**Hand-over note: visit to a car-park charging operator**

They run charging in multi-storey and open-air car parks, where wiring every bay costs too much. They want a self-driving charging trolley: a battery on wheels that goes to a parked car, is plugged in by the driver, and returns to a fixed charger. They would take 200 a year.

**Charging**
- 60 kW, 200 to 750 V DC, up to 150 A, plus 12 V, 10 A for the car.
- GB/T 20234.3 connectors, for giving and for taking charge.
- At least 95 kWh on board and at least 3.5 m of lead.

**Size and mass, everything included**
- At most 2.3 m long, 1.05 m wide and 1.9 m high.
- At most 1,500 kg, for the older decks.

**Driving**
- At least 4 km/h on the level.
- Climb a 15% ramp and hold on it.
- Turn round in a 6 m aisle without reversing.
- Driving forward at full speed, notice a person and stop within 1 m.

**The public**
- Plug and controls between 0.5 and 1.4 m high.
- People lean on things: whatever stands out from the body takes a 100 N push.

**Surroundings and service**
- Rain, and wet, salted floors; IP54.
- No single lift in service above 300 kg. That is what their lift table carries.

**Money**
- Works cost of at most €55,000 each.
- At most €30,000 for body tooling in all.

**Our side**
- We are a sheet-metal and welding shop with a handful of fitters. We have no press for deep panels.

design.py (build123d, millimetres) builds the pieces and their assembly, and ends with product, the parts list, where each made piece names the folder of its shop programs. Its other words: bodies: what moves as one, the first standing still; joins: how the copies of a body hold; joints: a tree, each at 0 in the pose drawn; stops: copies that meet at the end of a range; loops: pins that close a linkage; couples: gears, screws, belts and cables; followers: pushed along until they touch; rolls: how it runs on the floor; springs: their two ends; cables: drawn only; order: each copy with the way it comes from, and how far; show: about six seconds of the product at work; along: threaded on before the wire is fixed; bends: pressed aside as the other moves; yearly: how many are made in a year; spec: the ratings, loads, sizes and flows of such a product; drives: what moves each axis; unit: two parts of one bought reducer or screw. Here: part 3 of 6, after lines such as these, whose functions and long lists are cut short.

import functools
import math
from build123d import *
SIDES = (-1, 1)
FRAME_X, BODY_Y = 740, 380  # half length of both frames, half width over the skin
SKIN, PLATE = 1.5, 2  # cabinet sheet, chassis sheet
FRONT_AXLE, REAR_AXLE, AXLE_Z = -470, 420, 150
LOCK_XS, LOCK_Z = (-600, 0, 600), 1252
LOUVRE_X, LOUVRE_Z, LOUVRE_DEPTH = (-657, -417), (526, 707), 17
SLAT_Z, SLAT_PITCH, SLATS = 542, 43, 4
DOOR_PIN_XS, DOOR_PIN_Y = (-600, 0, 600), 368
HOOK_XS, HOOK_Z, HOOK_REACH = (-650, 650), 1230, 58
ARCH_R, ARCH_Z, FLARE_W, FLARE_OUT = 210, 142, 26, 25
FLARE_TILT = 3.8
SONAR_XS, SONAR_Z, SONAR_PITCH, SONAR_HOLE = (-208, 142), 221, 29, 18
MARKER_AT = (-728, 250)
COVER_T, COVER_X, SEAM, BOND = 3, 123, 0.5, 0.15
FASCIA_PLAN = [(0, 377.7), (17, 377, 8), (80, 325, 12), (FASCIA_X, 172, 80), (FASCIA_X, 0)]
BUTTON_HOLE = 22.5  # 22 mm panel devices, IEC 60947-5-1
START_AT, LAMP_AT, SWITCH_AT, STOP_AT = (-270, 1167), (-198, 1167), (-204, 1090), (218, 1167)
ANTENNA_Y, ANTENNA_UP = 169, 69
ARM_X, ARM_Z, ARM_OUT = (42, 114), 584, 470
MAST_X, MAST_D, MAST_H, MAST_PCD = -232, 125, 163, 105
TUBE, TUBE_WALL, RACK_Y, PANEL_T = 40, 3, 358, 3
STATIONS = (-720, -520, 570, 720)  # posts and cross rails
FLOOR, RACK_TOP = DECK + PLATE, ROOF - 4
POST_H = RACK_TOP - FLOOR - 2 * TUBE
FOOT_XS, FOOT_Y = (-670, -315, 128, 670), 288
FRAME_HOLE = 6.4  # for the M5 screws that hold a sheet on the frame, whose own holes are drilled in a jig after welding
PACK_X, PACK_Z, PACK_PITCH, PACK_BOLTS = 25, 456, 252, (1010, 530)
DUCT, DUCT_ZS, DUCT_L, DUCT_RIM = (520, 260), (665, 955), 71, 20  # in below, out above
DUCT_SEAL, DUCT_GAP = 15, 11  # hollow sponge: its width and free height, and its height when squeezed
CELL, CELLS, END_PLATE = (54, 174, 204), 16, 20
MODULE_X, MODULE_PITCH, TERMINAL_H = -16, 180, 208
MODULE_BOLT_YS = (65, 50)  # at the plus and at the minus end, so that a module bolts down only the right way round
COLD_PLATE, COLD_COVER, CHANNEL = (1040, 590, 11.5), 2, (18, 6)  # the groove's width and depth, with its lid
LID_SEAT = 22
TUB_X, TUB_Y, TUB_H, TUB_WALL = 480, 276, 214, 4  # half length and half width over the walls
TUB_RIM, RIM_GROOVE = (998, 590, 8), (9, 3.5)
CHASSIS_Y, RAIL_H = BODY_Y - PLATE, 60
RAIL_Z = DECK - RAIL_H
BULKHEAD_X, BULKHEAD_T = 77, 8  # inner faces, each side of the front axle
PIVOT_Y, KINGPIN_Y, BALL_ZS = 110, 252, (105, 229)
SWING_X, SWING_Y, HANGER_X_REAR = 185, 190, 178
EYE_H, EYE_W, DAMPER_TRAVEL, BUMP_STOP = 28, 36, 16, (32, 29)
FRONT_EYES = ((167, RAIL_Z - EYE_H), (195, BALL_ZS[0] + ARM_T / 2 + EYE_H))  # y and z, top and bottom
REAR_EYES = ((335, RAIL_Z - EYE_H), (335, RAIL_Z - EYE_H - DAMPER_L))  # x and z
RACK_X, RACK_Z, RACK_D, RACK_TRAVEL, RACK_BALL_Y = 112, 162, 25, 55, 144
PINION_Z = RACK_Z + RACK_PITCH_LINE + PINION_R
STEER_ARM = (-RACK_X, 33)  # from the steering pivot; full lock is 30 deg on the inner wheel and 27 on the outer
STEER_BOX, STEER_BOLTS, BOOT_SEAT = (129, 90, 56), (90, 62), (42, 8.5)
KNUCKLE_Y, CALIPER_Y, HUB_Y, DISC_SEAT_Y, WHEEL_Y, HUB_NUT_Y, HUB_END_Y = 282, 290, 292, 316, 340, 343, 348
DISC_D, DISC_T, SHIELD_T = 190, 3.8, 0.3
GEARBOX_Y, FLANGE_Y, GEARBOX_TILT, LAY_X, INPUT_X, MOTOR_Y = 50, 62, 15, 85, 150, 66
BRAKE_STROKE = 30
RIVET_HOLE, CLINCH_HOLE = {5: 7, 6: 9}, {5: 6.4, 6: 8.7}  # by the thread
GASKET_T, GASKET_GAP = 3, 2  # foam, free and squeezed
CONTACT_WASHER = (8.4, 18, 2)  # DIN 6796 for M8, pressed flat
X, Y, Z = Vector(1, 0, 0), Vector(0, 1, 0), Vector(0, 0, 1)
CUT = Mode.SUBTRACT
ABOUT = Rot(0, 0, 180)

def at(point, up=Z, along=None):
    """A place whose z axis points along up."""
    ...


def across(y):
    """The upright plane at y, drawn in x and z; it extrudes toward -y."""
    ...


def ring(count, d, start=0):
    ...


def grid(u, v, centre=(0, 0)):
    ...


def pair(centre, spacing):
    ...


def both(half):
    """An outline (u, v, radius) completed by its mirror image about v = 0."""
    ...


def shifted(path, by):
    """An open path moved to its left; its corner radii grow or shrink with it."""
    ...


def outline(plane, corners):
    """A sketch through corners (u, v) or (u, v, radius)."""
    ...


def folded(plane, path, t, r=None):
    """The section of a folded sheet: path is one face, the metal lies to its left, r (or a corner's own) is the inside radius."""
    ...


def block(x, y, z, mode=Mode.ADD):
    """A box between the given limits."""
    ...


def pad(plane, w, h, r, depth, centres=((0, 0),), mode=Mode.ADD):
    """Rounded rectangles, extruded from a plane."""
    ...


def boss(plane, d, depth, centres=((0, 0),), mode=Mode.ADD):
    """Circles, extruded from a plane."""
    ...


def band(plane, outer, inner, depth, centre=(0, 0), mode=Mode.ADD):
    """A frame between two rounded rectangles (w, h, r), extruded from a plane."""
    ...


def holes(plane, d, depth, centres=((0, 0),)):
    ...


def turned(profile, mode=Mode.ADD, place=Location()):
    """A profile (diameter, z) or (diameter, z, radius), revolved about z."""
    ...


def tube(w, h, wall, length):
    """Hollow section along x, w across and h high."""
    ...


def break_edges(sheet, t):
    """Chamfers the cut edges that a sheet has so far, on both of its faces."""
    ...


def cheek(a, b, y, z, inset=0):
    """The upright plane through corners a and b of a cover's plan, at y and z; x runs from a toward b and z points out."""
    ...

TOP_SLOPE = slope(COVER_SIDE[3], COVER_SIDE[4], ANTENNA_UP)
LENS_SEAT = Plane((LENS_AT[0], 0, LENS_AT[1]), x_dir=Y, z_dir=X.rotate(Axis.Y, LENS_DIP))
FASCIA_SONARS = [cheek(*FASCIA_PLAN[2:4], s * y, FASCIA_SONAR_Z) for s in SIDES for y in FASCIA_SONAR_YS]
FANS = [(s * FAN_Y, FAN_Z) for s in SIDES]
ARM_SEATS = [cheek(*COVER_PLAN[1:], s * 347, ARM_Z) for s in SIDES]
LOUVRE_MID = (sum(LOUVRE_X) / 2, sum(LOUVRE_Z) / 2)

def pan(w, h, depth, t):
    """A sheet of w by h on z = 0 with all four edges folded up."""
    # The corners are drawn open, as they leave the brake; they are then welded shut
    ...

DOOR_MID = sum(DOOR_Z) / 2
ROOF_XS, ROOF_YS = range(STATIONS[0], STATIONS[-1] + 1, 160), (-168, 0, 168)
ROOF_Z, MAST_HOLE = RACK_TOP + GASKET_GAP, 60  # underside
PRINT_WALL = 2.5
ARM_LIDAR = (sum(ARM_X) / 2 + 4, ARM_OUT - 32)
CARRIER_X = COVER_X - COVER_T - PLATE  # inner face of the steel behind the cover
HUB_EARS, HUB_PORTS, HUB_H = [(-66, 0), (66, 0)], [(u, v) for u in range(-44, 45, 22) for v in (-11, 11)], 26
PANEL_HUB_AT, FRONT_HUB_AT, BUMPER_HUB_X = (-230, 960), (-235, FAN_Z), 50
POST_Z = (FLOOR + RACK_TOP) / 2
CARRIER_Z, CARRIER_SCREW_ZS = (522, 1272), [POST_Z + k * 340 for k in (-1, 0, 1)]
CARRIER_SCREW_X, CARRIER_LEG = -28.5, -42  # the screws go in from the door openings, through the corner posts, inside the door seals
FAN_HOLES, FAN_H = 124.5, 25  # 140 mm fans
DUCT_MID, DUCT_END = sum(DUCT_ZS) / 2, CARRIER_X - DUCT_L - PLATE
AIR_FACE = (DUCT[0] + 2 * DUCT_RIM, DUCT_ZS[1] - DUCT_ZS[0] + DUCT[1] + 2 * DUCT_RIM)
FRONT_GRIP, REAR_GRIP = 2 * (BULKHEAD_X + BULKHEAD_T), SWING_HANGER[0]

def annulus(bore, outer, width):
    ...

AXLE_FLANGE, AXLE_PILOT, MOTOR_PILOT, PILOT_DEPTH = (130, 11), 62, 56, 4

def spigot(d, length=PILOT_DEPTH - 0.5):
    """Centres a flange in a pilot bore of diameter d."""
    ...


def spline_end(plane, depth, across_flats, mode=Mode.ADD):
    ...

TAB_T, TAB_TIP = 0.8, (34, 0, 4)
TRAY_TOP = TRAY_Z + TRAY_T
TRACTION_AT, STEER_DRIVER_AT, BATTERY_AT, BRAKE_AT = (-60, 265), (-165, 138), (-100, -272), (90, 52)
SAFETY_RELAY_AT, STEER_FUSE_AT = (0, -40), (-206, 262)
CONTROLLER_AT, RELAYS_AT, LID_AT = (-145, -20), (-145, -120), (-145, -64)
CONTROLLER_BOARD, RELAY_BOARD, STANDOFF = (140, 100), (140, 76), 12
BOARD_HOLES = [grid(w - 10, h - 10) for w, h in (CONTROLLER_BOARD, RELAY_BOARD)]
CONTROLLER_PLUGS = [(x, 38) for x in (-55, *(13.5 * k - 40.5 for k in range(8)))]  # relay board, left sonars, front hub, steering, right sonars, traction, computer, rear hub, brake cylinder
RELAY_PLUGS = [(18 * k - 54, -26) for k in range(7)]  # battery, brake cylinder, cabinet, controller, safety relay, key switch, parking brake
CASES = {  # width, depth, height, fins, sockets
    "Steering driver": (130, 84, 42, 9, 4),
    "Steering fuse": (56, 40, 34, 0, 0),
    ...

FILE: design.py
LID_PORTS, PORT_H = {  # keyed round sockets in the lids
    "Steering fuse": [(-18, 0), (0, 0), (18, 0)],
    "Safety relay": [*[(u, v) for v in (-14, 14) for u in range(-44, 45, 22)], (-33, 0)],
    "Battery master": [(u, v) for v in (-24, 24) for u in (-48, -16, 16, 48)],
    "Charge controller": [(16, 20), (48, -20), (48, 20), (16, -20)],
    "Gun supply": [(-20, 45)],
    "Auxiliary relay": [(-18, 8)],
    "Auxiliary fuse": [(-16, -10), (-16, 10)],
    "Insulation monitor": [(20, 0)],
}, 8


def ears(name, centre=(0, 0), turn=0):
    return [(centre[0] + u, centre[1] + v) for u, v in ring(2, CASES[name][0] + 12, 180 + turn)]


def sockets(name):
    _, d, h, _, count = CASES[name]
    return [((k - (count - 1) / 2) * 32, -d / 2 - 8, 0.4 * h) for k in range(count)]


TRACTION_HOLES, TRACTION_STUDS = (180, 120), [(x, 40) for x in range(-60, 61, 30)]  # B+, B-, U, V, W
CONTROL_BATTERY, BATTERY_POLES = (195, 130, 120), pair((0, 44), 110)
BRAKE_Z, BRAKE_T, BRAKE_FEET = 50, 8, pair((0, 30), 60)
BOARD_COVER, COVER_FOOT, ENTRY = (156, 204, 44), 6, (124, 18)
COVER_EARS = (BOARD_COVER[0] + 30, 140)
ENTRIES = [(0, centre[1] + plugs[0][1] - LID_AT[1]) for centre, plugs in ((CONTROLLER_AT, CONTROLLER_PLUGS), (RELAYS_AT, RELAY_PLUGS))]
TRAY_M6 = grid(*TRACTION_HOLES, TRACTION_AT) + [(BRAKE_AT[0] + u, BRAKE_AT[1] + v) for u, v in BRAKE_FEET]
TRAY_EARS = [*ears("Steering driver", STEER_DRIVER_AT), *ears("Steering fuse", STEER_FUSE_AT), *ears("Safety relay", SAFETY_RELAY_AT, 90)]
STRAP_SCREWS, COVER_SCREWS = pair(BATTERY_AT, CONTROL_BATTERY[0] + 31), grid(*COVER_EARS, LID_AT)
TRAY_M5 = TRAY_EARS + STRAP_SCREWS + COVER_SCREWS


def cased(name):
    """A boxed unit with an ear at each end of x and its keyed sockets toward -y."""
    w, d, h, fins, count = CASES[name]
    with BuildPart() as unit:
        pad(Plane.XY, w + 26, min(d, 60), 4, 3)
        pad(Plane.XY, w, d, 5, h)
        holes(Plane.XY, 5.5, 3, ears(name))
        if fins:
            pad(Plane.XY.offset(h), (w - 16) / fins - 3, d, 0, -h / 4, [((k + 0.5) * (w - 16) / fins - w / 2 + 8, 0) for k in range(fins)], CUT)
        if count:
            pad(Plane.XZ.offset(d / 2), 22, 14, 2, 8, [(x, z) for x, _, z in sockets(name)])
        if name in LID_PORTS:
            boss(Plane.XY.offset(h), 14, PORT_H, LID_PORTS[name])
    return unit.part


def make_traction_controller():
    with BuildPart() as unit:
        pad(Plane.XY, 200, 140, 8, 8)
        pad(Plane.XY, 160, 132, 10, 58)
        boss(Plane.XY.offset(58), 16, 10, TRACTION_STUDS)
        pad(Plane.XY.offset(58), 48, 24, 3, 14, [(0, -36)])
        holes(Plane.XY, 6.6, 8, grid(*TRACTION_HOLES))
    return unit.part


def make_steering_driver():
    return cased("Steering driver")


def make_steering_fuse():
    return cased("Steering fuse")


def make_safety_relay():
    return cased("Safety relay")


def board(size, spots):
    with BuildPart() as laminate:
        pad(Plane.XY, *size, 3, 1.6)
        holes(Plane.XY, 3.2, 1.6, spots)
    return laminate.part


def make_chassis_controller():
    return board(CONTROLLER_BOARD, BOARD_HOLES[0])


def make_stop_relay_board():
    return board(RELAY_BOARD, BOARD_HOLES[1])


def top_hat(w, h, length, foot, t):
    """Open at both ends of y, with a hole in each foot."""
    with BuildPart() as hat:
        half = [(w / 2 + foot, 0), (w / 2, 0), (w / 2, h)]
        extrude(folded(Plane.XZ, [(-x, z) for x, z in half] + half[::-1], t), length / 2, both=True)
        holes(Plane.XY, 5.5, t, pair((0, 0), w + 30))
    return hat.part


def make_board_cover():
    """Keeps road spray off both boards; the gasket lies in a groove of its foot."""
    w, d, h = BOARD_COVER
    with BuildPart() as cover:
        pad(Plane.XY, w + 18, d + 18, 13, COVER_FOOT)
        pad(Plane.XY, COVER_EARS[0] + 12, 22, 6, COVER_FOOT, [(0, s * COVER_EARS[1] / 2) for s in SIDES])
        pad(Plane.XY, w, d, 4, h)
        pad(Plane.XY, w - 2 * PRINT_WALL, d - 2 * PRINT_WALL, 1.5, h - PRINT_WALL, mode=CUT)
        band(Plane.XY, (w + 13, d + 13, 10.5), (w, d, 4), GASKET_GAP, mode=CUT)
        holes(Plane.XY, 5.5, COVER_FOOT, grid(*COVER_EARS))
        pad(Plane.XY.offset(h), *ENTRY, 6, -PRINT_WALL, ENTRIES, CUT)
    return cover.part


def make_board_gasket():
    w, d, _ = BOARD_COVER
    with BuildPart() as gasket:
        band(Plane.XY.offset(GASKET_GAP), (w + 12, d + 12, 10), (w + 1, d + 1, 4.5), -GASKET_T)
    return gasket.part


def make_cable_entry():
    w, d = ENTRY
    with BuildPart() as entry:
        pad(Plane.XY, w + 8, d + 8, 10, 3)
        pad(Plane.XY, w, d, 6, -PRINT_WALL)
        pad(Plane.XY.offset(-PRINT_WALL), w + 1.2, d + 1.2, 6.6, -2)
        pad(Plane.XY.offset(3), w - 4, 9, 4, -PRINT_WALL - 5, mode=CUT)  # its membranes close round each lead; drawn as one slit
    return entry.part


def make_control_battery():
    with BuildPart() as battery:
        pad(Plane.XY, *CONTROL_BATTERY[:2], 6, CONTROL_BATTERY[2])
        fillet(battery.edges().group_by(Axis.Z)[-1], 3)
        boss(Plane.XY.offset(CONTROL_BATTERY[2]), 16, 8, BATTERY_POLES)
    return battery.part


def make_battery_strap():
    w, d, h = CONTROL_BATTERY
    with BuildPart() as strap:
        add(top_hat(w + 1, h, 40, 23, SKIN))
        extrude(folded(Plane.YZ, [(-d / 2 - 0.3, h - 25), (-d / 2 - 0.3, h), (d / 2 + 0.3, h), (d / 2 + 0.3, h - 25)], SKIN), 20, both=True)
    return strap.part


# The two cylinders are screwed back to back through the bracket and centred on each other, so the bracket bears none of the push
BRAKE_FLANGE, BRAKE_PILOT, ACTUATOR_PORTS = pair((0, 0), 52), 30, (30, 60, 90)
MASTER_MOUTH, MASTER_FLOOR, PISTON_Z = -BRAKE_T - PILOT_DEPTH + 0.5, 104, (-9, 46)


def make_brake_bracket():
    """The master cylinder's side is y = 0."""
    with BuildPart() as bracket:
        extrude(folded(Plane.YZ, [(-BRAKE_T, BRAKE_Z + 30), (-BRAKE_T, 0), (44, 0)], BRAKE_T, 12), 40, both=True)
        holes(across(0), BRAKE_PILOT + 1, BRAKE_T, [(0, BRAKE_Z)])
        holes(across(0), 6.6, BRAKE_T, [(u, BRAKE_Z) for u, _ in BRAKE_FLANGE])
        holes(Plane.XY, 6.6, BRAKE_T, BRAKE_FEET)
    return bracket.part


def make_brake_actuator():
    """Electric cylinder; its rod comes out at z = 0, and its tail is reached with the left skirt off."""
    with BuildPart() as case:
        pad(Plane.XY, 68, 62, 8, 110)
        boss(Plane.XY.offset(110), 60, 110)
        pad(across(95), 14, 8, 3, 70, [(0, 205)])  # hand release, for towing: it latches the holding brake open and cuts the motor
        spline_end(Plane.XY.offset(220), 12, 13)  # a spanner winds the rod back
        boss(across(31 + PORT_H), 14, PORT_H, [(0, z) for z in ACTUATOR_PORTS])
        turned([(0, 0), (BRAKE_PILOT + 1, 0), (BRAKE_PILOT, 0.5), (BRAKE_PILOT, PILOT_DEPTH), (16.1, PILOT_DEPTH), (16.1, 30), (32.1, 30), (32.1, 60 + BRAKE_STROKE), (0, 60 + BRAKE_STROKE)], CUT)
        holes(Plane.XY, 6, 15, BRAKE_FLANGE)
    return case.part


def make_brake_rod():
    """Its ball end lies loose in the piston's cup."""
    with BuildPart() as rod:
        turned([(0, -BRAKE_T), (8, -BRAKE_T), (8, 6), (16, 6), (16, 30 + BRAKE_STROKE), (32, 30 + BRAKE_STROKE), (32, 60 + BRAKE_STROKE), (0, 60 + BRAKE_STROKE)])
        with Locations((0, 0, -BRAKE_T)):
            Sphere(5)
    return rod.part


def make_master_cylinder():
    with BuildPart() as cylinder:
        pad(Plane.XY, 70, 38, 14, 14)
        boss(Plane.XY, 34, 110)
        turned(spigot(BRAKE_PILOT, -MASTER_MOUTH), place=Rot(180, 0, 0))
        boss(Plane.XZ.offset(10), 18, 18, [(0, 60)])
        boss(Plane.XZ.offset(28), 54, 50, [(0, 60)])  # reservoir
        turned([(0, MASTER_MOUTH), (17, MASTER_MOUTH), (17, PISTON_Z[0]), (19.1, PISTON_Z[0]), (19.1, MASTER_FLOOR), (0, MASTER_FLOOR)], CUT)
        holes(Plane.XY, 6.6, 14, BRAKE_FLANGE)
    return cylinder.part


def make_master_piston():
    with BuildPart() as piston:
        turned([(0, 5), (11, 5), (14, PISTON_Z[0]), (19, PISTON_Z[0]), (19, PISTON_Z[1]), (0, PISTON_Z[1])])
    return piston.part


def make_master_spring():
    return annulus(12.8, 16, MASTER_FLOOR - PISTON_Z[1])


# ---------------------------------------------------------------- Cabinet frame

CROSS_RAIL_L = 2 * (RACK_Y - TUBE)
SWITCHGEAR_X, COMPUTER_X = STATIONS[2] + TUBE / 2, STATIONS[1] - TUBE / 2
PLATE_SCREW_Y, PLATE_LUG_T = 296, 8  # inside the corner posts, where a straight driver passes
FLOOR_HOLES, DRAINS = [(650, 190), (650, -190), (-620, -190), (640, -45)], [(x, s * 240) for x in (-680, -440, 685) for s in SIDES]
DRAIN_HOLE = 12


def make_base_rail():
    with BuildPart() as rail:
        tube(TUBE, TUBE, TUBE_WALL, 2 * FRAME_X)
        holes(Plane.XY.offset(TUBE / 2), 6, -TUBE_WALL)  # vent
    return rail.part


def roof_bearer(length, spots):
    with BuildPart() as rail:
        tube(TUBE, TUBE, TUBE_WALL, length)
        holes(Plane.XY.offset(TUBE / 2), RIVET_HOLE[5], -TUBE_WALL, [(x, 0) for x in spots])
    return rail.part


def make_top_rail():
    return roof_bearer(2 * FRAME_X, ROOF_XS)


def make_end_rail():
    return roof_bearer(CROSS_RAIL_L, ROOF_YS)


def make_rail_cap():
    """Welded into a rail's end and dressed flush, so that the cover's seal has an unbroken seat."""
    size = TUBE - 2 * TUBE_WALL - 0.2
    with BuildPart() as cap:
        pad(Plane.XY, size, size, TUBE_WALL, -TUBE_WALL)
    return cap.part


def make_cross_rail():
    with BuildPart() as rail:
        tube(TUBE, TUBE, TUBE_WALL, CROSS_RAIL_L)
        holes(Plane.XY.offset(-TUBE / 2), 6, TUBE_WALL)  # vent
    return rail.part


def make_corner_post():
    """Stands along x. The carrier lies on its top face; screw and driver pass through the opposite one."""
    spots = [(z - POST_Z, -CARRIER_SCREW_X - TUBE / 2) for z in CARRIER_SCREW_ZS]
    with BuildPart() as post:
        tube(TUBE, TUBE, TUBE_WALL, POST_H)
        holes(Plane.XY.offset(TUBE / 2), 5.5, -TUBE_WALL, spots)
        holes(Plane.XY.offset(-TUBE / 2), 10, TUBE_WALL, spots)
    return post.part


def make_rack_post():
    with BuildPart() as post:
        tube(TUBE, TUBE, TUBE_WALL, POST_H)
        holes(Plane.XY.offset(TUBE / 2), 6, -TUBE_WALL)  # vent
    return post.part


def make_plate_lug():
    """Its end toward +x is welded to a rack post."""
    with BuildPart() as lug:
        block((-14, RACK_Y - TUBE - PLATE_SCREW_Y), (-15, 15), (-PLATE_LUG_T, 0))
        holes(Plane.XY, 5, -PLATE_LUG_T)
    return lug.part


ANGLE, PACK_RAIL_L, BOTTOM_RAIL_L = (40, 5), 2 * RACK_Y - 8, CROSS_RAIL_L - 2


def pack_rail(length):
    """Angle along z; its flat leg lies toward +x and its other leg hangs toward +y."""
    leg, t = ANGLE
    with BuildPart() as rail:
        extrude(outline(Plane.XY, [(0, 0), (leg, 0), (leg, t), (t, t), (t, leg), (0, leg)]), length / 2, both=True)
        holes(across(t), 11, t, [(PACK_X - PACK_BOLTS[0] / 2 - STATIONS[1] - TUBE / 2, s * PACK_BOLTS[1] / 2) for s in SIDES])
    return rail.part


def make_pack_rail():
    return pack_rail(PACK_RAIL_L)


def make_bottom_pack_rail():
    return pack_rail(BOTTOM_RAIL_L)


PACK_STOP = (20, 20, 10)


def make_pack_stop():
    """A pack that is slid up to two of them has its bolt holes over their nuts."""
    with BuildPart() as stop:
        pad(Plane.XY, *PACK_STOP[:2], 0, PACK_STOP[2])
    return stop.part


def make_foot_plate():
    with BuildPart() as foot:
        pad(Plane.XY, 60, 60, 0, 8)
        holes(Plane.XY, 13.5, 8)
    return foot.part


SILL = (20, 15, 1.5)
LOCK_RAIL_Z, LOCK_RAIL_L = LOCK_Z - 35, 2 * FRAME_X - 50


def make_door_sill():
    with BuildPart() as sill:
        tube(*SILL, 2 * FRAME_X)
        holes(Plane.XY.offset(SILL[1] / 2), 7, -SILL[2], [(x, 0) for x in DOOR_PIN_XS])
    return sill.part


def make_lock_rail():
    with BuildPart() as rail:
        tube(*SILL, LOCK_RAIL_L)
    return rail.part


def make_cabinet_floor(brushed=True):
    with BuildPart() as floor:
        pad(Plane.XY, 2 * FRAME_X, 2 * CHASSIS_Y, 2, PLATE)
        if brushed:
            break_edges(floor, PLATE)
        holes(Plane.XY, 13.5, PLATE, [(x, s * FOOT_Y) for x in FOOT_XS for s in SIDES])
        holes(Plane.XY, 60, PLATE, FLOOR_HOLES)
        holes(Plane.XY, DRAIN_HOLE, PLATE, DRAINS)
    return floor.part


def make_drain_plug():
    """Snaps in from below; water runs in by its slot."""
    d = DRAIN_HOLE - 0.2
    with BuildPart() as plug:
        turned([(0, -8), (18, -8), (20, -7), (20, 0), (d, 0), (d, PLATE + 0.2), (d + 1, PLATE + 0.2), (d + 1, PLATE + 0.6), (d - 1, 5), (9, 5), (9, -5), (0, -5)])
        pad(Plane.XY, 2, 16, 0, 5, mode=CUT)
    return plug.part


def make_grommet(sheet):
    with BuildPart() as grommet:
        turned([(50, -2), (61.2, -2), (61.2, 0), (60, 0), (60, sheet), (70, sheet), (68, 5), (0, 5), (0, 3), (50, 3)])
        pad(Plane.XY, 11, 42, 5, 5, mode=CUT)  # its membrane closes round each cable; drawn as one slit
    return grommet.part


CHILLER_X, CHILLER_DECK_T, CHILLER_FEET = -625, 8, (130, 500)
CHILLER_Z, CHILLER_EARTH = FLOOR + TUBE + CHILLER_DECK_T, (10, 242, 24)
CHILLER_H = DUCT_MID + AIR_FACE[1] / 2 - CHILLER_Z - 20
STAY_W, STAY_T, STAY_UP = 40, 12, 26  # its mount lies so far above the chiller
STAY_X, STAY_Z = STATIONS[0] - STAY_T / 2, CHILLER_Z + 20 + CHILLER_H + STAY_UP


def make_chiller_deck():
    with BuildPart() as deck:
        band(Plane.XY, (220, 540, 6), (170, 460, 20), CHILLER_DECK_T)
        holes(Plane.XY, 8, CHILLER_DECK_T, grid(*CHILLER_FEET))
    return deck.part


def make_chiller_stay():
    """Hangs from the end rail, and holds the chiller's top against the duct gasket and in braking."""
    with BuildPart() as stay:
        block((-STAY_W / 2, STAY_W / 2), (-18, RACK_TOP - TUBE - STAY_Z), (-STAY_T, 0))
        holes(Plane.XY, 8, -STAY_T)
    return stay.part

def make_rubber_mount():
    with BuildPart() as mount:
        turned([(0, -10), (8, -10), (8, 0), (30, 0), (30, 20), (8, 20), (8, 10), (0, 10)])
    return mount.part


def make_chiller():
    """Toward -x, air comes in through the condenser below and leaves by two fans above; its case is shut toward the cabinet."""
    face = Plane.YZ.offset(DUCT_GAP - DUCT_END - FRAME_X - CHILLER_X)
    middle, low, high = (z - CHILLER_Z - 20 for z in (DUCT_MID, *DUCT_ZS))
    with BuildPart() as chiller:
        pad(Plane.XY, 150, 530, 6, 3)
        pad(Plane.XY, 160, 460, 6, 380)
        block((-90, -15), (-230, 230), (380, CHILLER_H))
        pad(face, *AIR_FACE, 6, -80 - face.origin.X, [(0, middle)])
        holes(Plane.XY, 9, 3, grid(*CHILLER_FEET))
        pad(face, DUCT[0] - 10, DUCT[1] - 10, 6, 10, [(0, low)], CUT)
        pad(face.offset(10), DUCT[0] - 24, 12, 0, 30, [(0, low + up) for up in range(-112, 113, 16)], CUT)
        fans = pair((0, high), DUCT[0] / 2)
        holes(face, 240, 56, fans)
        boss(face.offset(56), 90, -46, fans)
        with BuildSketch(face.offset(16)):  # flat blades
            with Locations(*fans):
                with PolarLocations(76, 5):
                    Rectangle(76, 44)
        extrude(amount=4)
        ear = Plane.YZ.offset(STAY_X - 20 - CHILLER_X)
        pad(ear, STAY_W, 2 * STAY_UP - 8, 0, -3, [(0, CHILLER_H + STAY_UP - 4)])
        holes(ear, 9, -3, [(0, CHILLER_H + STAY_UP)])
        boss(across(CHILLER_EARTH[1]), 10, 12, [CHILLER_EARTH[::2]])  # earth terminal
        boss(Plane.XZ.offset(230), 20, 26, [(0, 20)])  # fill and drain valve
    return chiller.part


def make_coolant_tank():
    with BuildPart() as tank:
        pad(Plane.XY, 80, 150, 16, 90)
        boss(Plane.XY.offset(90), 44, 16)
    return tank.part


def make_coolant_pump():
    with BuildPart() as pump:
        turned([(0, 0), (70, 0), (70, 60), (82, 60), (82, 84, 6), (18, 84), (18, 100), (0, 100)])
    return pump.part


def make_exhaust_fan():
    with BuildPart() as fan:
        pad(Plane.XY, 140, 140, 8, FAN_H)
        holes(Plane.XY, 134, FAN_H)
        boss(Plane.XY, 50, FAN_H)
        with BuildSketch(Plane.XY.offset(4)):
            with PolarLocations(46, 7):
                Rectangle(46, 22)
        extrude(amount=3)
        holes(Plane.XY, 5.5, FAN_H, grid(FAN_HOLES, FAN_HOLES))
    return fan.part


# ---------------------------------------------------------------- Battery packs

MODULE_L = CELLS * CELL[0] + 2 * END_PLATE
TERMINAL_X, END_PLATE_H = (MODULE_L - END_PLATE) / 2, 189
MODULE_YS = (-MODULE_PITCH, 0, MODULE_PITCH)
MODULE_TURNS = (0, 180, 0)  # the middle one lies the other way round, so that each busbar joins a plus to a minus
END_BOLTS = [(e * TERMINAL_X, s * y) for e, y in zip(SIDES, MODULE_BOLT_YS) for s in SIDES]
MODULES = [Pos(MODULE_X, y) * Rot(0, 0, turn) for y, turn in zip(MODULE_YS, MODULE_TURNS)]
MODULE_BOLTS = [tuple((module * Pos(*spot)).position)[:2] for module in MODULES for spot in END_BOLTS]
LID_Z = TUB_H + TUB_RIM[2]
LID_SCREWS = [(x, s * (TUB_RIM[1] / 2 - 7)) for x in range(-450, 451, 180) for s in SIDES] + [(s * (TUB_RIM[0] / 2 - 7), y) for y in (-180, 0, 180) for s in SIDES]
LIFT_XS, LIFT_Z, VENT_AT = (-330, 330), 145, (0, 110)
PORTS = [(-500, s * 225) for s in SIDES]
CHANNEL_PATH = [PORTS[0], *[(x, y + d, 40) for x, y in ((400, -180), (-432, -90), (400, 0), (-432, 90), (400, 180)) for d in (-45, 45)], PORTS[1]]


def serpentine(width):
    with BuildSketch() as band:
        add(outline(Plane.XY, shifted(CHANNEL_PATH, width / 2) + shifted(CHANNEL_PATH, -width / 2)[::-1]))
        with Locations(*PORTS):
            Circle(width / 2)
    return band.sketch


def make_cold_plate():
    """The modules stand on z = 0; the coolant runs in a groove in the underside."""
    w, d, t = COLD_PLATE
    under = Plane.XY.offset(-t)
    with BuildPart() as plate:
        half = [(w / 2, d / 2 - 20), (w / 2 - 8, d / 2), (8 - w / 2, d / 2), (-w / 2, d / 2 - 20)]  # the corners lead it in between the posts
        extrude(outline(under, both(half)), t)
        for width, depth in (CHANNEL, (LID_SEAT, COLD_COVER)):
            extrude(under * serpentine(width), depth, mode=CUT)
        holes(under, 12, t, PORTS)
        holes(under, 11, t, grid(*PACK_BOLTS))
        holes(under, 8, t, MODULE_BOLTS)
    return plate.part


def make_channel_cover():
    with BuildPart() as cover:
        extrude(serpentine(LID_SEAT - 0.1), COLD_COVER)
    return cover.part


BOSS_H, COUPLING_H = 12, 36


def make_hose_boss():
    with BuildPart() as part:
        turned([(8, -5), (11.9, -5), (11.9, 0), (22, 0), (22, BOSS_H), (16, BOSS_H), (16, 2), (8, 2)])
    return part.part


def barb(z):
    """The end of a profile: a barb from z on, for 13 mm push-lock hose."""
    return [(13, z), (13, z + 12), (14.5, z + 12), (12.5, z + 18), (8, z + 18)]


def make_hose_coupling():
    """Drawn coupled, with both its valves open."""
    with BuildPart() as coupling:
        turned([(8, -9), (16, -9), (16, 0), (22, 0), (22, COUPLING_H - 18), *barb(COUPLING_H - 18)])
    return coupling.part


def make_battery_module():
    """Sixteen cells between two end plates, held by two straps. Its plus pole lies toward -x."""
    with BuildPart() as module:
        pad(Plane.XY, CELL[0] - 1.5, CELL[1], 3, CELL[2], [((k - (CELLS - 1) / 2) * CELL[0], 0) for k in range(CELLS)])
        pad(Plane.XY, CELLS * CELL[0], CELL[1] - 10, 0, CELL[2] - 6)
        pad(Plane.XY, END_PLATE, CELL[1], 0, END_PLATE_H, pair((0, 0), 2 * TERMINAL_X))
        for z in (40, 140):
            pad(Plane.XY.offset(z), MODULE_L + 2, CELL[1] + 2, 2, 20)
        pad(Plane.XY.offset(END_PLATE_H), END_PLATE, 40, 2, TERMINAL_H - END_PLATE_H, pair((0, 0), 2 * TERMINAL_X))
        holes(Plane.XY.offset(TERMINAL_H), 8, -14, pair((0, 0), 2 * TERMINAL_X))
        holes(Plane.XY, 9, END_PLATE_H, END_BOLTS)
    return module.part


def make_cell_links():
    """The welded links and the sensing strip that reaches each of them."""
    links = [((k + 1 - CELLS / 2) * CELL[0], 60 if k % 2 else -60) for k in range(CELLS - 1)]
    with BuildPart() as strip:
        pad(Plane.XY, 90, 32, 5, 3, links)
        pad(Plane.XY, 8, 50, 0, 1, [(x, y / 2) for x, y in links])
        pad(Plane.XY, CELLS * CELL[0] - 10, 22, 2, 2)
    return strip.part


def busbar(pitch, width):
    with BuildPart() as bar:
        pad(Plane.XY, width, pitch + 20, 4, 3)
        holes(Plane.XY, 9, 3, [(0, s * pitch / 2) for s in SIDES])
    return bar.part


def make_module_busbar():
    return busbar(MODULE_PITCH, 20)


def make_cable_lug():
    """Its barrel points toward +y."""
    with BuildPart() as lug:
        pad(Plane.XY, 18, 30, 6, 3, [(0, 5)])
        boss(Plane.XZ.offset(-16), 13, -22, [(0, 6.5)])
        holes(Plane.XY, 8.5, 3)
    return lug.part


SOCKET_YS, PACK_SOCKET_Z, MONITOR_AT = (-MODULE_PITCH, MODULE_PITCH + 40, -238), 110, (20, 110)  # minus, plus, signals
TERMINALS, TAIL_SCREW = (MODULE_X - TERMINAL_X, MODULE_X + TERMINAL_X), (7, -22)  # a socket's tail has a flat so far above its axis, and a screw so far behind the wall's face


def socket_busbar(start, y):
    """Runs from start over the cells, down behind them, and onto the tail of the socket at y."""
    screw, seat = TUB_X + TAIL_SCREW[1], PACK_SOCKET_Z + TAIL_SCREW[0]
    extrude(folded(across(y + 10), [(start, TERMINAL_H), (screw - 17, TERMINAL_H), (screw - 17, seat), (screw + 9.5, seat)], 3), 20)
    holes(Plane.XY.offset(seat), 9, 3, [(screw, y)])


def make_minus_busbar():
    with BuildPart() as bar:
        socket_busbar(TERMINALS[1] - 10, SOCKET_YS[0])
        holes(Plane.XY.offset(TERMINAL_H), 9, 3, [(TERMINALS[1], -MODULE_PITCH)])
    return bar.part


def make_plus_busbar():
    with BuildPart() as bar:
        socket_busbar(TERMINALS[0] - 10, SOCKET_YS[1])
        block((TERMINALS[0] - 10, TERMINALS[0] + 10), (MODULE_PITCH - 10, SOCKET_YS[1]), (TERMINAL_H, TERMINAL_H + 3))
        holes(Plane.XY.offset(TERMINAL_H), 9, 3, [(TERMINALS[0], MODULE_PITCH)])
    return bar.part


def make_busbar_liner():
    """Carries the long plus busbar over the cell links, and insulates it from them."""
    with BuildPart() as liner:
        pad(Plane.XY.offset(TERMINAL_H), 2 * TERMINAL_X - 28, 32, 4, -1, [(MODULE_X, SOCKET_YS[1])])
    return liner.part


# Four walls and a rim are welded tight onto the cold plate. They make a tub that keeps coolant and damp air out, and a girder that carries the cells between the rails

def wall(width):
    """Stands on y = 0; its outer face is z = 0."""
    pad(Plane.XY, width, TUB_H, 0, -TUB_WALL, [(0, TUB_H / 2)])


def make_pack_side_wall():
    with BuildPart() as part:
        wall(2 * (TUB_X - TUB_WALL))
    return part.part


def make_pack_front_wall():
    with BuildPart() as part:
        wall(2 * TUB_Y)
        holes(Plane.XY, BUTTON_HOLE, -TUB_WALL, [VENT_AT])
    return part.part


def make_pack_socket_wall():
    with BuildPart() as part:
        wall(2 * TUB_Y)
        holes(Plane.XY, BUTTON_HOLE, -TUB_WALL, [(y, PACK_SOCKET_Z) for y in SOCKET_YS])
        holes(Plane.XY, 5, -TUB_WALL, ears("Cell monitor", MONITOR_AT))
    return part.part


def rim_line(out):
    """The rounded rectangle that lies so far outside the inner faces of the walls."""
    return 2 * (TUB_X - TUB_WALL + out), 2 * (TUB_Y - TUB_WALL + out), 4 + out


def make_pack_rim():
    w, d, t = TUB_RIM
    with BuildPart() as rim:
        band(Plane.XY, (w, d, 4), rim_line(0), t)
        band(Plane.XY.offset(t), rim_line(2 + RIM_GROOVE[0]), rim_line(2), -RIM_GROOVE[1], mode=CUT)
        holes(Plane.XY, 5, t, LID_SCREWS)
    return rim.part


def make_pack_gasket():
    """Hangs from the lid; the rim's groove squeezes it by 30 %."""
    with BuildPart() as gasket:
        band(Plane.XY, rim_line(1.5 + RIM_GROOVE[0]), rim_line(2.5), -5)
    return gasket.part


def make_pack_lid():
    """Lies on its outer face."""
    with BuildPart() as lid:
        pan(TUB_RIM[0] + 4 * SKIN, TUB_RIM[1] + 4 * SKIN, 12, SKIN)
        holes(Plane.XY, 5.5, SKIN, LID_SCREWS)
    return lid.part


def make_lifting_lug():
    """Takes a shackle: a hoist sets the pack on a lift table, and a winch draws it in or out."""
    with BuildPart() as lug:
        extrude(outline(Plane.XY.offset(-4), both([(0, 32), (52, 18, 17)])), 8)
        holes(Plane.XY.offset(-4), 18, 8, [(32, 0)])
    return lug.part


def make_vent_valve():
    with BuildPart() as valve:
        turned([(0, -9), (22, -9), (22, 0), (40, 0), (40, 9, 3), (0, 9)])
    return valve.part


def make_cell_monitor():
    return cased("Cell monitor")


def make_signal_socket():
    with BuildPart() as socket:
        turned([(0, -12), (22, -12), (22, 0), (36, 0), (36, 4), (24, 4), (24, 12), (25, 13), (24, 15), (24, 20), (0, 20)])
    return socket.part


def make_power_socket():
    flat, screw = TAIL_SCREW
    with BuildPart() as socket:
        add(make_signal_socket())
        boss(Plane.XY.offset(-12), 20, -20)
        block((-10, 10), (flat, 10), (-32, -12), CUT)
        holes(across(flat), 8, 14, [(0, screw)])
    return socket.part


def make_pack_plug():
    """Angled plug that latches over its socket; the cable leaves toward +x."""
    with BuildPart() as plug:
        turned([(24.1, 5), (33, 5), (33, 46, 4), (0, 46), (0, 20), (24.1, 20), (24.1, 15.1), (25.2, 13), (24.1, 11.9)])
        boss(Plane.YZ, 21, 42, [(0, 34)])
    return plug.part


# ---------------------------------------------------------------- Converters, switchgear and computers

SHELF_Z, SHELF_Y = PACK_Z + 3 * PACK_PITCH, 314
CONVERTERS, CONVERTER_HOLES = [(-205, s * 153) for s in SIDES], (460, 200)
CONVERTER_POLES, CONVERTER_LINKS, CONVERTER_PORTS = (-45, -15, 15, 45), (-80, 80), (-70, 70)  # across it: power, CAN, coolant
TRACTION_SUPPLY_AT, CONTROL_SUPPLY_AT, EXTINGUISHER_AT, DISTRIBUTION_AT = (355, 190), (340, -10), (300, -220), (165, 0)
SHELF_M5 = [*ears("Traction supply", TRACTION_SUPPLY_AT), *ears("Control supply", CONTROL_SUPPLY_AT), *ears("Distribution box", DISTRIBUTION_AT, -90), *pair(EXTINGUISHER_AT, 232), *[p for c in CONVERTERS for p in grid(*CONVERTER_HOLES, c)]]


def make_converter_shelf():
    with BuildPart() as shelf:
        extrude(folded(Plane.YZ.offset(PACK_X), [(-SHELF_Y, 30), (-SHELF_Y, 0), (SHELF_Y, 0), (SHELF_Y, 30)], PANEL_T), COLD_PLATE[0] / 2, both=True)
        holes(Plane.XY, 11, PANEL_T, grid(*PACK_BOLTS, (PACK_X, 0)))
        holes(Plane.XY, CLINCH_HOLE[5], PANEL_T, SHELF_M5)
    return shelf.part


def make_power_converter():
    """Its coolant barbs face -x."""
    with BuildPart() as unit:
        pad(Plane.XY, 476, 230, 4, 3)
        block((-220, 220), (-150, 150), (0, 85))
        for y in CONVERTER_PORTS:
            turned([(8, 0), (22, 0), (22, 8), *barb(8)], place=at((-220, y, 44), -X))
        boss(Plane.XY.offset(85), 14, 12, [(-200, CONVERTER_PORTS[1])])  # air vent, at the top of the loop
        pad(Plane.YZ.offset(220), 130, 30, 3, 12, [(0, 50)])
        pad(Plane.YZ.offset(220), 22, 14, 2, 8, [(y, 50) for y in CONVERTER_LINKS])
        holes(Plane.XY, 5.5, 3, grid(*CONVERTER_HOLES))
    return unit.part


def make_traction_supply():
    return cased("Traction supply")


def make_control_supply():
    return cased("Control supply")


def make_distribution_box():
    return cased("Distribution box")


def make_extinguisher():
    with BuildPart() as can:
        pad(Plane.XY, 250, 50, 4, 3)
        boss(Plane.YZ.offset(-100), 80, 200, [(0, 42)])
        holes(Plane.XY, 5.5, 3, pair((0, 0), 232))
    return can.part


STUD_H, LINK, POLES, FUSE_POLES = 60, 90, 32, 90
MAIN_Z = 760
FUSE_Z = MAIN_Z + POLES / 2 + LINK + FUSE_POLES / 2
CONTACTORS = [(-220, MAIN_Z), (-120, MAIN_Z), (-220, MAIN_Z - POLES - LINK), (-120, MAIN_Z - POLES - LINK), (120, MAIN_Z), (220, MAIN_Z)]  # main, inlet, output
FUSES = [(-220, FUSE_Z), (120, FUSE_Z)]
DISCONNECT_AT, METER_AT = ((y, z + FUSE_POLES + LINK) for y, z in FUSES)
SHUNT_AT = (CONTACTORS[1][0], FUSE_Z)  # in the battery's minus
LINKS = [(y, z + s * (FUSE_POLES + LINK) / 2) for y, z in FUSES for s in SIDES] + [(y, z - (POLES + LINK) / 2) for y, z in CONTACTORS[:2]] + [(SHUNT_AT[0], FUSE_Z - (FUSE_POLES + LINK) / 2)]
HOLDERS = [*FUSES, DISCONNECT_AT, METER_AT, SHUNT_AT]
STUDS = [(y, z + s * POLES / 2) for y, z in CONTACTORS for s in SIDES] + [(y, z + s * FUSE_POLES / 2) for y, z in HOLDERS for s in SIDES]
LUGS = [(y, z, 1) for y, z in (STUDS[21], STUDS[11], STUDS[17], STUDS[19])] + [(y, z, -1) for y, z in (STUDS[4], STUDS[6], STUDS[8], STUDS[10])]  # the last number: the way the cable leaves
SWITCHGEAR_UNITS = {  # place and turn
    "Battery master": ((-20, 1110), 0), "Charge controller": ((0, 590), 0), "Precharge unit": ((-10, 930), 0), "Auxiliary fuse": ((0, 770), -90), "Insulation monitor": ((170, 600), 180),
    "Gun supply": ((212, 1080), 0), "Auxiliary relay": ((212, 900), 0)}
SWITCHGEAR_M5 = [*[p for c in CONTACTORS for p in pair(c, 66)], *[(y, z + s * 68) for y, z in HOLDERS for s in SIDES]]
SWITCHGEAR_EARS = [p for name, place in SWITCHGEAR_UNITS.items() for p in ears(name, *place)]
PLATE_SCREWS = [(s * PLATE_SCREW_Y, z) for s in SIDES for z in (550, 865, 1170)]
GUARD_Y, GUARD_Z, GUARD_H, GUARD_T, GUARD_GAP = (-266, -94), (846, 1250), 80, 2, 9
PILLARS = [(y, z) for y in (-252, -160) for z in (885, 1170)]
DISCONNECT = (64, 100)


def make_switchgear_plate():
    with BuildPart() as plate:
        pad(Plane.XY, 2 * RACK_Y - 8, 680, 8, 3, [(0, 860)])
        holes(Plane.XY, FRAME_HOLE, 3, PLATE_SCREWS)
        holes(Plane.XY, CLINCH_HOLE[5], 3, SWITCHGEAR_M5 + SWITCHGEAR_EARS + PILLARS)
        pad(Plane.XY, 50, 220, 12, 3, [(s * 290, z) for s in SIDES for z in (700, 1030)], CUT)
        pad(Plane.XY, 110, 30, 12, 3, [(-36, 1020)], CUT)  # the packs' signal leads pass
    return plate.part


def make_contactor():
    with BuildPart() as contactor:
        pad(Plane.XY, 80, 24, 8, 5)
        turned([(0, 0), (52, 0), (52, STUD_H - 6, 3), (0, STUD_H - 6)])
        studs = [(0, s * POLES / 2) for s in SIDES]
        boss(Plane.XY, 16, STUD_H, studs)
        holes(Plane.XY.offset(STUD_H), 8, -14, studs)
        holes(Plane.XY, 5.5, 5, pair((0, 0), 66))
    return contactor.part


def holder(w, h):
    """A device on two insulated studs."""
    with BuildPart() as device:
        pad(Plane.XY, 44, 152, 5, 5)
        studs = [(0, s * FUSE_POLES / 2) for s in SIDES]
        boss(Plane.XY, 26, STUD_H, studs)
        pad(Plane.XY.offset(30), w, 60, 5, h - 30)
        pad(Plane.XY.offset(STUD_H - 4), 20, FUSE_POLES, 0, 4)
        holes(Plane.XY.offset(STUD_H), 8, -14, studs)
        holes(Plane.XY, 5.5, 5, [(0, s * 68) for s in SIDES])
    return device.part


def make_fuse():
    return holder(38, 76)


def make_service_disconnect():
    with BuildPart() as plug:
        add(holder(*DISCONNECT))
        pad(Plane.YZ.offset(-DISCONNECT[0] / 2), 40, 13, 4, DISCONNECT[0], [(0, GUARD_H + 10)], CUT)
    return plug.part


def make_energy_meter():
    with BuildPart() as meter:
        add(holder(84, 86))
        pad(Plane.XY.offset(86), 60, 26, 1, -1, mode=CUT)
    return meter.part


def make_battery_shunt():
    return holder(34, 70)


def make_link_busbar():
    return busbar(LINK, 22)


def make_terminal_cap():
    """Pushed over the head and the washer of a live M8 screw."""
    _, washer, t = CONTACT_WASHER
    with BuildPart() as cap:
        turned([(washer + 0.4, 0), (25, 0), (25, 9.5, 3), (0, 9.5), (0, t + 0.2), (washer + 0.4, t + 0.2)])
        spline_end(Plane.XY, t + 5.5, 12.9, CUT)
    return cap.part


def make_switchgear_guard():
    """Covers the lugs that stay live when the disconnect is pulled. Only its handle stands out, and the open ends lie more than a finger's length from them: IPXXB."""
    (left, right), top = GUARD_Y, Plane.XY.offset(GUARD_H)
    with BuildPart() as guard:
        extrude(folded(across(GUARD_Z[1]), [(right, GUARD_GAP), (right, GUARD_H + GUARD_T), (left, GUARD_H + GUARD_T), (left, GUARD_GAP)], GUARD_T, 4), GUARD_Z[1] - GUARD_Z[0])
        pad(top, DISCONNECT[0] + 3, 63, 6, GUARD_T, [DISCONNECT_AT], CUT)
        holes(top, 6, GUARD_T, PILLARS)
        holes(top, 8, GUARD_T, [SHUNT_AT])
    return guard.part


def make_guard_pillar():
    with BuildPart() as pillar:
        spline_end(Plane.XY, GUARD_H, 12)
        boss(Plane.XY, 5, -8)
        holes(Plane.XY.offset(GUARD_H), 5, -11)
    return pillar.part


DOOR_SWITCH, DOOR_SWITCH_Z = (13, 36, 26), 1300


def make_door_switch():
    with BuildPart() as switch:
        pad(Plane.XY, *DOOR_SWITCH[:2], 2, -DOOR_SWITCH[2])
    return switch.part


def make_door_magnet():
    with BuildPart() as magnet:
        pad(Plane.XY, *DOOR_SWITCH[:2], 2, -13)
    return magnet.part


def make_battery_master():
    return cased("Battery master")


def make_charge_controller():
    return cased("Charge controller")


def make_precharge_unit():
    return cased("Precharge unit")


def make_auxiliary_fuse():
    return cased("Auxiliary fuse")


def make_insulation_monitor():
    return cased("Insulation monitor")


def make_gun_supply():
    return cased("Gun supply")


def make_auxiliary_relay():
    return cased("Auxiliary relay")


COMPUTER_AT, ROUTER_AT, SWITCH_BOX_AT = (-94, 1080), (150, 1090), (-94, 1178)
COMPUTER_EARS, SWITCH_EARS = [*ears("Navigation computer", COMPUTER_AT), *ears("Router", ROUTER_AT)], [(SWITCH_BOX_AT[0] + u, SWITCH_BOX_AT[1]) for u, _ in HUB_EARS]
COMPUTER_PLATE_SCREWS = [(s * PLATE_SCREW_Y, z) for s in SIDES for z in (1000, 1140)]


def make_computer_plate():
    with BuildPart() as plate:
        pad(Plane.XY, 2 * RACK_Y - 8, 260, 8, PANEL_T, [(0, 1070)])
        holes(Plane.XY, FRAME_HOLE, PANEL_T, COMPUTER_PLATE_SCREWS)
        holes(Plane.XY, CLINCH_HOLE[5], PANEL_T, COMPUTER_EARS + SWITCH_EARS)
    return plate.part


def make_navigation_computer():
    return cased("Navigation computer")


def make_router():
    return cased("Router")


def make_set_screw():
    with BuildPart() as screw:
        boss(Plane.XY, 6, -20)
        spline_end(Plane.XY, -3.5, 3, CUT)
    return screw.part


def make_stud(d, length):
    with BuildPart() as pin:
        turned([(0, 0), (d, 0), (d, length - 0.6), (d - 1.2, length), (0, length)])
    return pin.part


# ---------------------------------------------------------------- Where every copy stands

REAR, FRONT = Pos(FRAME_X, 0, 0), Pos(-FRAME_X, 0, 0) * ABOUT
ENDS = (REAR, FRONT)
DOORS = [at((0, s * BODY_Y, DOOR_MID), -s * Y) for s in SIDES]
FLANKS = [lambda x, z, depth=0, s=s: at((x, s * (BODY_Y - depth), z), s * Y) for s in SIDES]  # z points out of the side


def on_face(spots, x=COVER_X, way=X, end=REAR):
    return [end * at((x, y, z), way) for y, z in spots]


def on_ends(spots, x, way=X):
    return on_face(spots, x, way) + on_face(spots, x, way, FRONT)


REFLECTOR_SEATS = [cheek(*FASCIA_PLAN[1:3], s * 346, z, -PLATE).location for s in SIDES for z in (180, 360)]
ANTENNA_SEATS = [REAR * TOP_SLOPE.location * Pos(s * ANTENNA_Y, 0) for s in SIDES]
STOPS = on_face([STOP_AT]) + on_face([STOP_AT], end=FRONT)  # the second is on the leading face
MAST = Pos(MAST_X, 0, ROOF_Z + SKIN)
SMALL_LIDARS = [FRONT * Pos(ARM_LIDAR[0], s * ARM_LIDAR[1], ARM_Z - 15) for s in (1, -1)]

CORNERS = [(x, s) for x in (FRONT_AXLE, REAR_AXLE) for s in SIDES]  # front left, front right, rear left, rear right
PIVOTS = [Vector(FRONT_AXLE, s * PIVOT_Y, z) for s in SIDES for z in BALL_ZS]
SWING_PIVOTS = [Vector(SWING_X, s * SWING_Y, AXLE_Z) for s in SIDES]
BALLS = [at((FRONT_AXLE, s * KINGPIN_Y, z), way) for s in SIDES for z, way in zip(BALL_ZS, (Z, -Z))]
EYES = [[Vector(FRONT_AXLE, s * y, z) for y, z in FRONT_EYES] for s in SIDES] + [[Vector(x, s * SWING_Y, z) for x, z in REAR_EYES] for s in SIDES]
EYE_WAYS, EYE_GRIPS = [X, X, -Y, Y], [(4, 4), (4, 4), (4, 6), (4, 6)]
DAMPERS = [at(top, top - low, way.cross(top - low)) for (top, low), way in zip(EYES, EYE_WAYS)]
INNER_BALLS = [Vector(FRONT_AXLE - RACK_X, s * RACK_BALL_Y, RACK_Z) for s in SIDES]
OUTER_BALLS = [Vector(FRONT_AXLE + STEER_ARM[0], s * (KINGPIN_Y + STEER_ARM[1]), RACK_Z) for s in SIDES]
TIE_WAYS = [(outer - inner).normalized() for inner, outer in zip(INNER_BALLS, OUTER_BALLS)]
ROD_ENDS = [at(ball, -Z, -way) for ball, way in zip(OUTER_BALLS, TIE_WAYS)]
STEER_BOX_AT = at((FRONT_AXLE - BULKHEAD_X - BULKHEAD_T, 0, PINION_Z), -X, -Y)
PINION = at(STEER_BOX_AT.position, -X, -Z)
GEARMOTOR = STEER_BOX_AT * Pos(0, 0, STEER_BOX[2])
UPHILL = Vector(math.cos(math.radians(GEARBOX_TILT)), 0, math.sin(math.radians(GEARBOX_TILT)))
GEARBOX = at((REAR_AXLE, 0, AXLE_Z), Y, UPHILL)
MOTOR = GEARBOX * Pos(INPUT_X, 0, MOTOR_Y)
TRAY = Pos(0, 0, TRAY_TOP)
ACTUATOR, MASTER = (TRAY * Pos(*BRAKE_AT) * at((0, y, BRAKE_Z), s * Y) for y, s in zip((-BRAKE_T, 0), SIDES))
PACKS = [Pos(PACK_X, 0, PACK_Z + k * PACK_PITCH + COLD_PLATE[2]) for k in range(3)]
SHELF = Pos(0, 0, SHELF_Z + PANEL_T)
SWITCHGEAR = at((SWITCHGEAR_X + 3, 0, 0), X)
COMPUTERS = at((COMPUTER_X - PANEL_T, 0, 0), -X, -Y)
CHILLER = Pos(CHILLER_X, 0, CHILLER_Z + 20)
STAY = at((STAY_X, 0, STAY_Z), -X, -Y)
FLIP = Rot(180, 0, 0)


def axles(y, corners=CORNERS, along=X):
    """Places on the wheels' axes, so far out from the middle; z points out."""
    return [at((x, s * y, AXLE_Z), s * Y, along) for x, s in corners]


def spread(bases, spots, z=0, turn=Location()):
    """Places at the spots (u, v) of each base."""
    return [base * Pos(u, v, z) * turn for base in bases for u, v in spots]


def pivot_ends(e, out=0):
    """The head's (e = 1) or the nut's end of all six pivots, so far out from the frame."""
    return [at(p + X * e * (FRONT_GRIP / 2 + out), e * X) for p in PIVOTS] + [at(p + Y * e * s * (REAR_GRIP / 2 + out), e * s * Y) for p, s in zip(SWING_PIVOTS, SIDES)]


def eye_ends(e):
    return [at(p + way * e * (EYE_W / 2 + grip), way * e) for eyes, way, grips in zip(EYES, EYE_WAYS, EYE_GRIPS) for p, grip in zip(eyes, grips)]


FRONTS, REARS, HERE, ORIGIN = CORNERS[:2], CORNERS[2:], [(0, 0)], [Location()]
CALIPERS = axles(CALIPER_Y, FRONTS) + axles(CALIPER_Y, REARS, Z)
AXLE_FLANGES = axles(FLANGE_Y, REARS, UPHILL)
TAPERS = [seat for corner in FRONTS for seat in (axles(HUB_Y + 7, [corner])[0], axles(HUB_NUT_Y, [corner])[0] * FLIP)]
HUB_WASHERS = axles(HUB_NUT_Y + SHIELD_T, FRONTS) + axles(HUB_NUT_Y, REARS)
SOCKET_WALLS, FRONT_WALLS = ([pack * Rot(0, 0, turn) * at((TUB_X, 0, 0), X) for pack in PACKS] for turn in (0, 180))
PACK_SOCKETS = [(y, PACK_SOCKET_Z) for y in SOCKET_YS]
MONITORS = [pack * at((TUB_X - TUB_WALL, *MONITOR_AT), -X, -Y) for pack in PACKS]
PACK_MODULES = [pack * module for pack in PACKS for module in MODULES]
SENSOR_HUBS = [*[end * at((BUMPER_HUB_X, 0, RAIL_Z - 3), -Z, Y) for end in ENDS], *on_face([PANEL_HUB_AT], CARRIER_X, -X), *on_face([FRONT_HUB_AT], CARRIER_X, -X, FRONT)]
EARTHS = [  # five on the floor, then both doors, the roof, the frame beneath it, the rear carrier, and the floor beside the chiller
    *[Pos(x, y, FLOOR) for x, y in ((620, -120), (620, 120), (676, -104), (670, 0), (670, 100))],
    *[at((660, s * (BODY_Y - SKIN), 720), -s * Y, -Z) for s in SIDES],
    at((650, 180, ROOF_Z), -Z), at((STATIONS[2] + TUBE / 2, 280, RACK_TOP - TUBE / 2), X), *on_face([(200, 560)], CARRIER_X, -X), Pos(CHILLER_X + CHILLER_EARTH[0], 292, FLOOR)]
BUS_TAPS = [(*STUDS[0], 90), (*STUDS[2], -90)]

PLACES = {
    # Skin
    "Rear cover": [REAR],
    "Front cover": [FRONT],
    "Fascia": ENDS,
    "Rear carrier": [REAR],
    "Front carrier": [FRONT],
    "Cover flange": ENDS,
    "Cover gasket": ENDS,
    "Duct half": [FRONT * Pos(CARRIER_X, 0, z) * Rot(turn, 0, 0) for z in DUCT_ZS for turn in (0, 180)],
    "Duct flange": on_face([(0, DUCT_MID)], DUCT_END, X, FRONT),
    "Duct gasket": on_face([(0, DUCT_MID)], DUCT_END - DUCT_SEAL, X, FRONT),
    "Fan hood": on_face(FANS, end=FRONT),
    "Vent mat": on_face([(0, DUCT_ZS[0])], COVER_X - COVER_T, -X, FRONT),
    "Arm backing": [FRONT * seat.offset(-COVER_T - BOND - PLATE).location for seat in ARM_SEATS[::-1]],
    "Upper facet A": [REAR],
    "Upper facet B": [REAR],
    "Front facet A": [FRONT],
    "Front facet B": [FRONT],
    "Lower facet A": ENDS,
    "Lower facet B": ENDS,
    "Reflector": [end * seat for end in ENDS for seat in REFLECTOR_SEATS],
    "Side reflector": [flank(*MARKER_AT) for flank in FLANKS],
    "Left door": DOORS[:1],
    "Right door": DOORS[1:],
    "Door hook": [at((x, s * (BODY_Y - SKIN), HOOK_Z), Z, -s * Y) for s in SIDES for x in HOOK_XS],
    "Louvre box": [flank(*LOUVRE_MID, SKIN + LOUVRE_DEPTH) for flank in FLANKS],
    "Louvre slat": [Pos(LOUVRE_MID[0], s * (BODY_Y - SKIN), SLAT_Z + k * SLAT_PITCH) * Rot(0, 0, 90 + 90 * s) for s in SIDES for k in range(SLATS)],
    "Filter mat": [flank(*LOUVRE_MID, SKIN + LOUVRE_DEPTH + 3) for flank in FLANKS],
    "Door seal": [door * Pos(0, 0, SKIN) for door in DOORS],
    "Cam lock": [flank(x, LOCK_Z) for flank in FLANKS for x in LOCK_XS],
    "Lock cam": [at((x, s * RACK_Y, LOCK_Z), s * Y, -Z) for s in SIDES for x in LOCK_XS],
    "Lock nut": [flank(x, LOCK_Z, SKIN + 4) for flank in FLANKS for x in LOCK_XS],
    "Door switch": [flank(FRAME_X - TUBE - DOOR_SWITCH[0] / 2, DOOR_SWITCH_Z, BODY_Y - RACK_Y + 2) for flank in FLANKS],
    "Door magnet": [flank(FRAME_X - TUBE - DOOR_SWITCH[0] / 2, DOOR_SWITCH_Z, SKIN) for flank in FLANKS],
    "Earth stud": EARTHS,
    "Earth tab": spread(EARTHS[5:7], HERE, 1),
    "Earth nut": [stud * Pos(0, 0, 1 + TAB_T * (k in (5, 6))) for k, stud in enumerate(EARTHS)],
    "Skirt": [Pos(0, -BODY_Y, 0), Pos(0, BODY_Y - PLATE, 0)],
    "Arch flare": [Pos(x, s * BODY_Y, ARCH_Z) * Rot(0, math.copysign(FLARE_TILT, x), 0) * at((0, 0, 0), s * Y, -s * X) for s in SIDES for x in (FRONT_AXLE, REAR_AXLE)],
    "Twin sonar": [flank(x, SONAR_Z) for flank in FLANKS for x in SONAR_XS],
    "Bumper sonar": [end * seat.location for end in ENDS for seat in FASCIA_SONARS],
    "Roof": [Pos(0, 0, ROOF_Z)],
    "Roof gasket": [Pos(0, 0, ROOF_Z - GASKET_T)],
    "Mast bearer": [Pos(MAST_X, 0, ROOF_Z)],
    "Mast": [MAST],
    "Mast lidar": [MAST * Pos(0, 0, MAST_H)],
    "Lidar window": [MAST * Pos(0, 0, MAST_H + 9)],
    "Lidar arm A": [FRONT],
    "Lidar arm B": [FRONT],
    "Small lidar": SMALL_LIDARS,
    "Camera hood": [REAR],
    "Rear camera": [REAR * LENS_SEAT.location],
    "Antenna": ANTENNA_SEATS,
    "Antenna nut": [seat * Pos(0, 0, -COVER_T - 4) for seat in ANTENNA_SEATS],
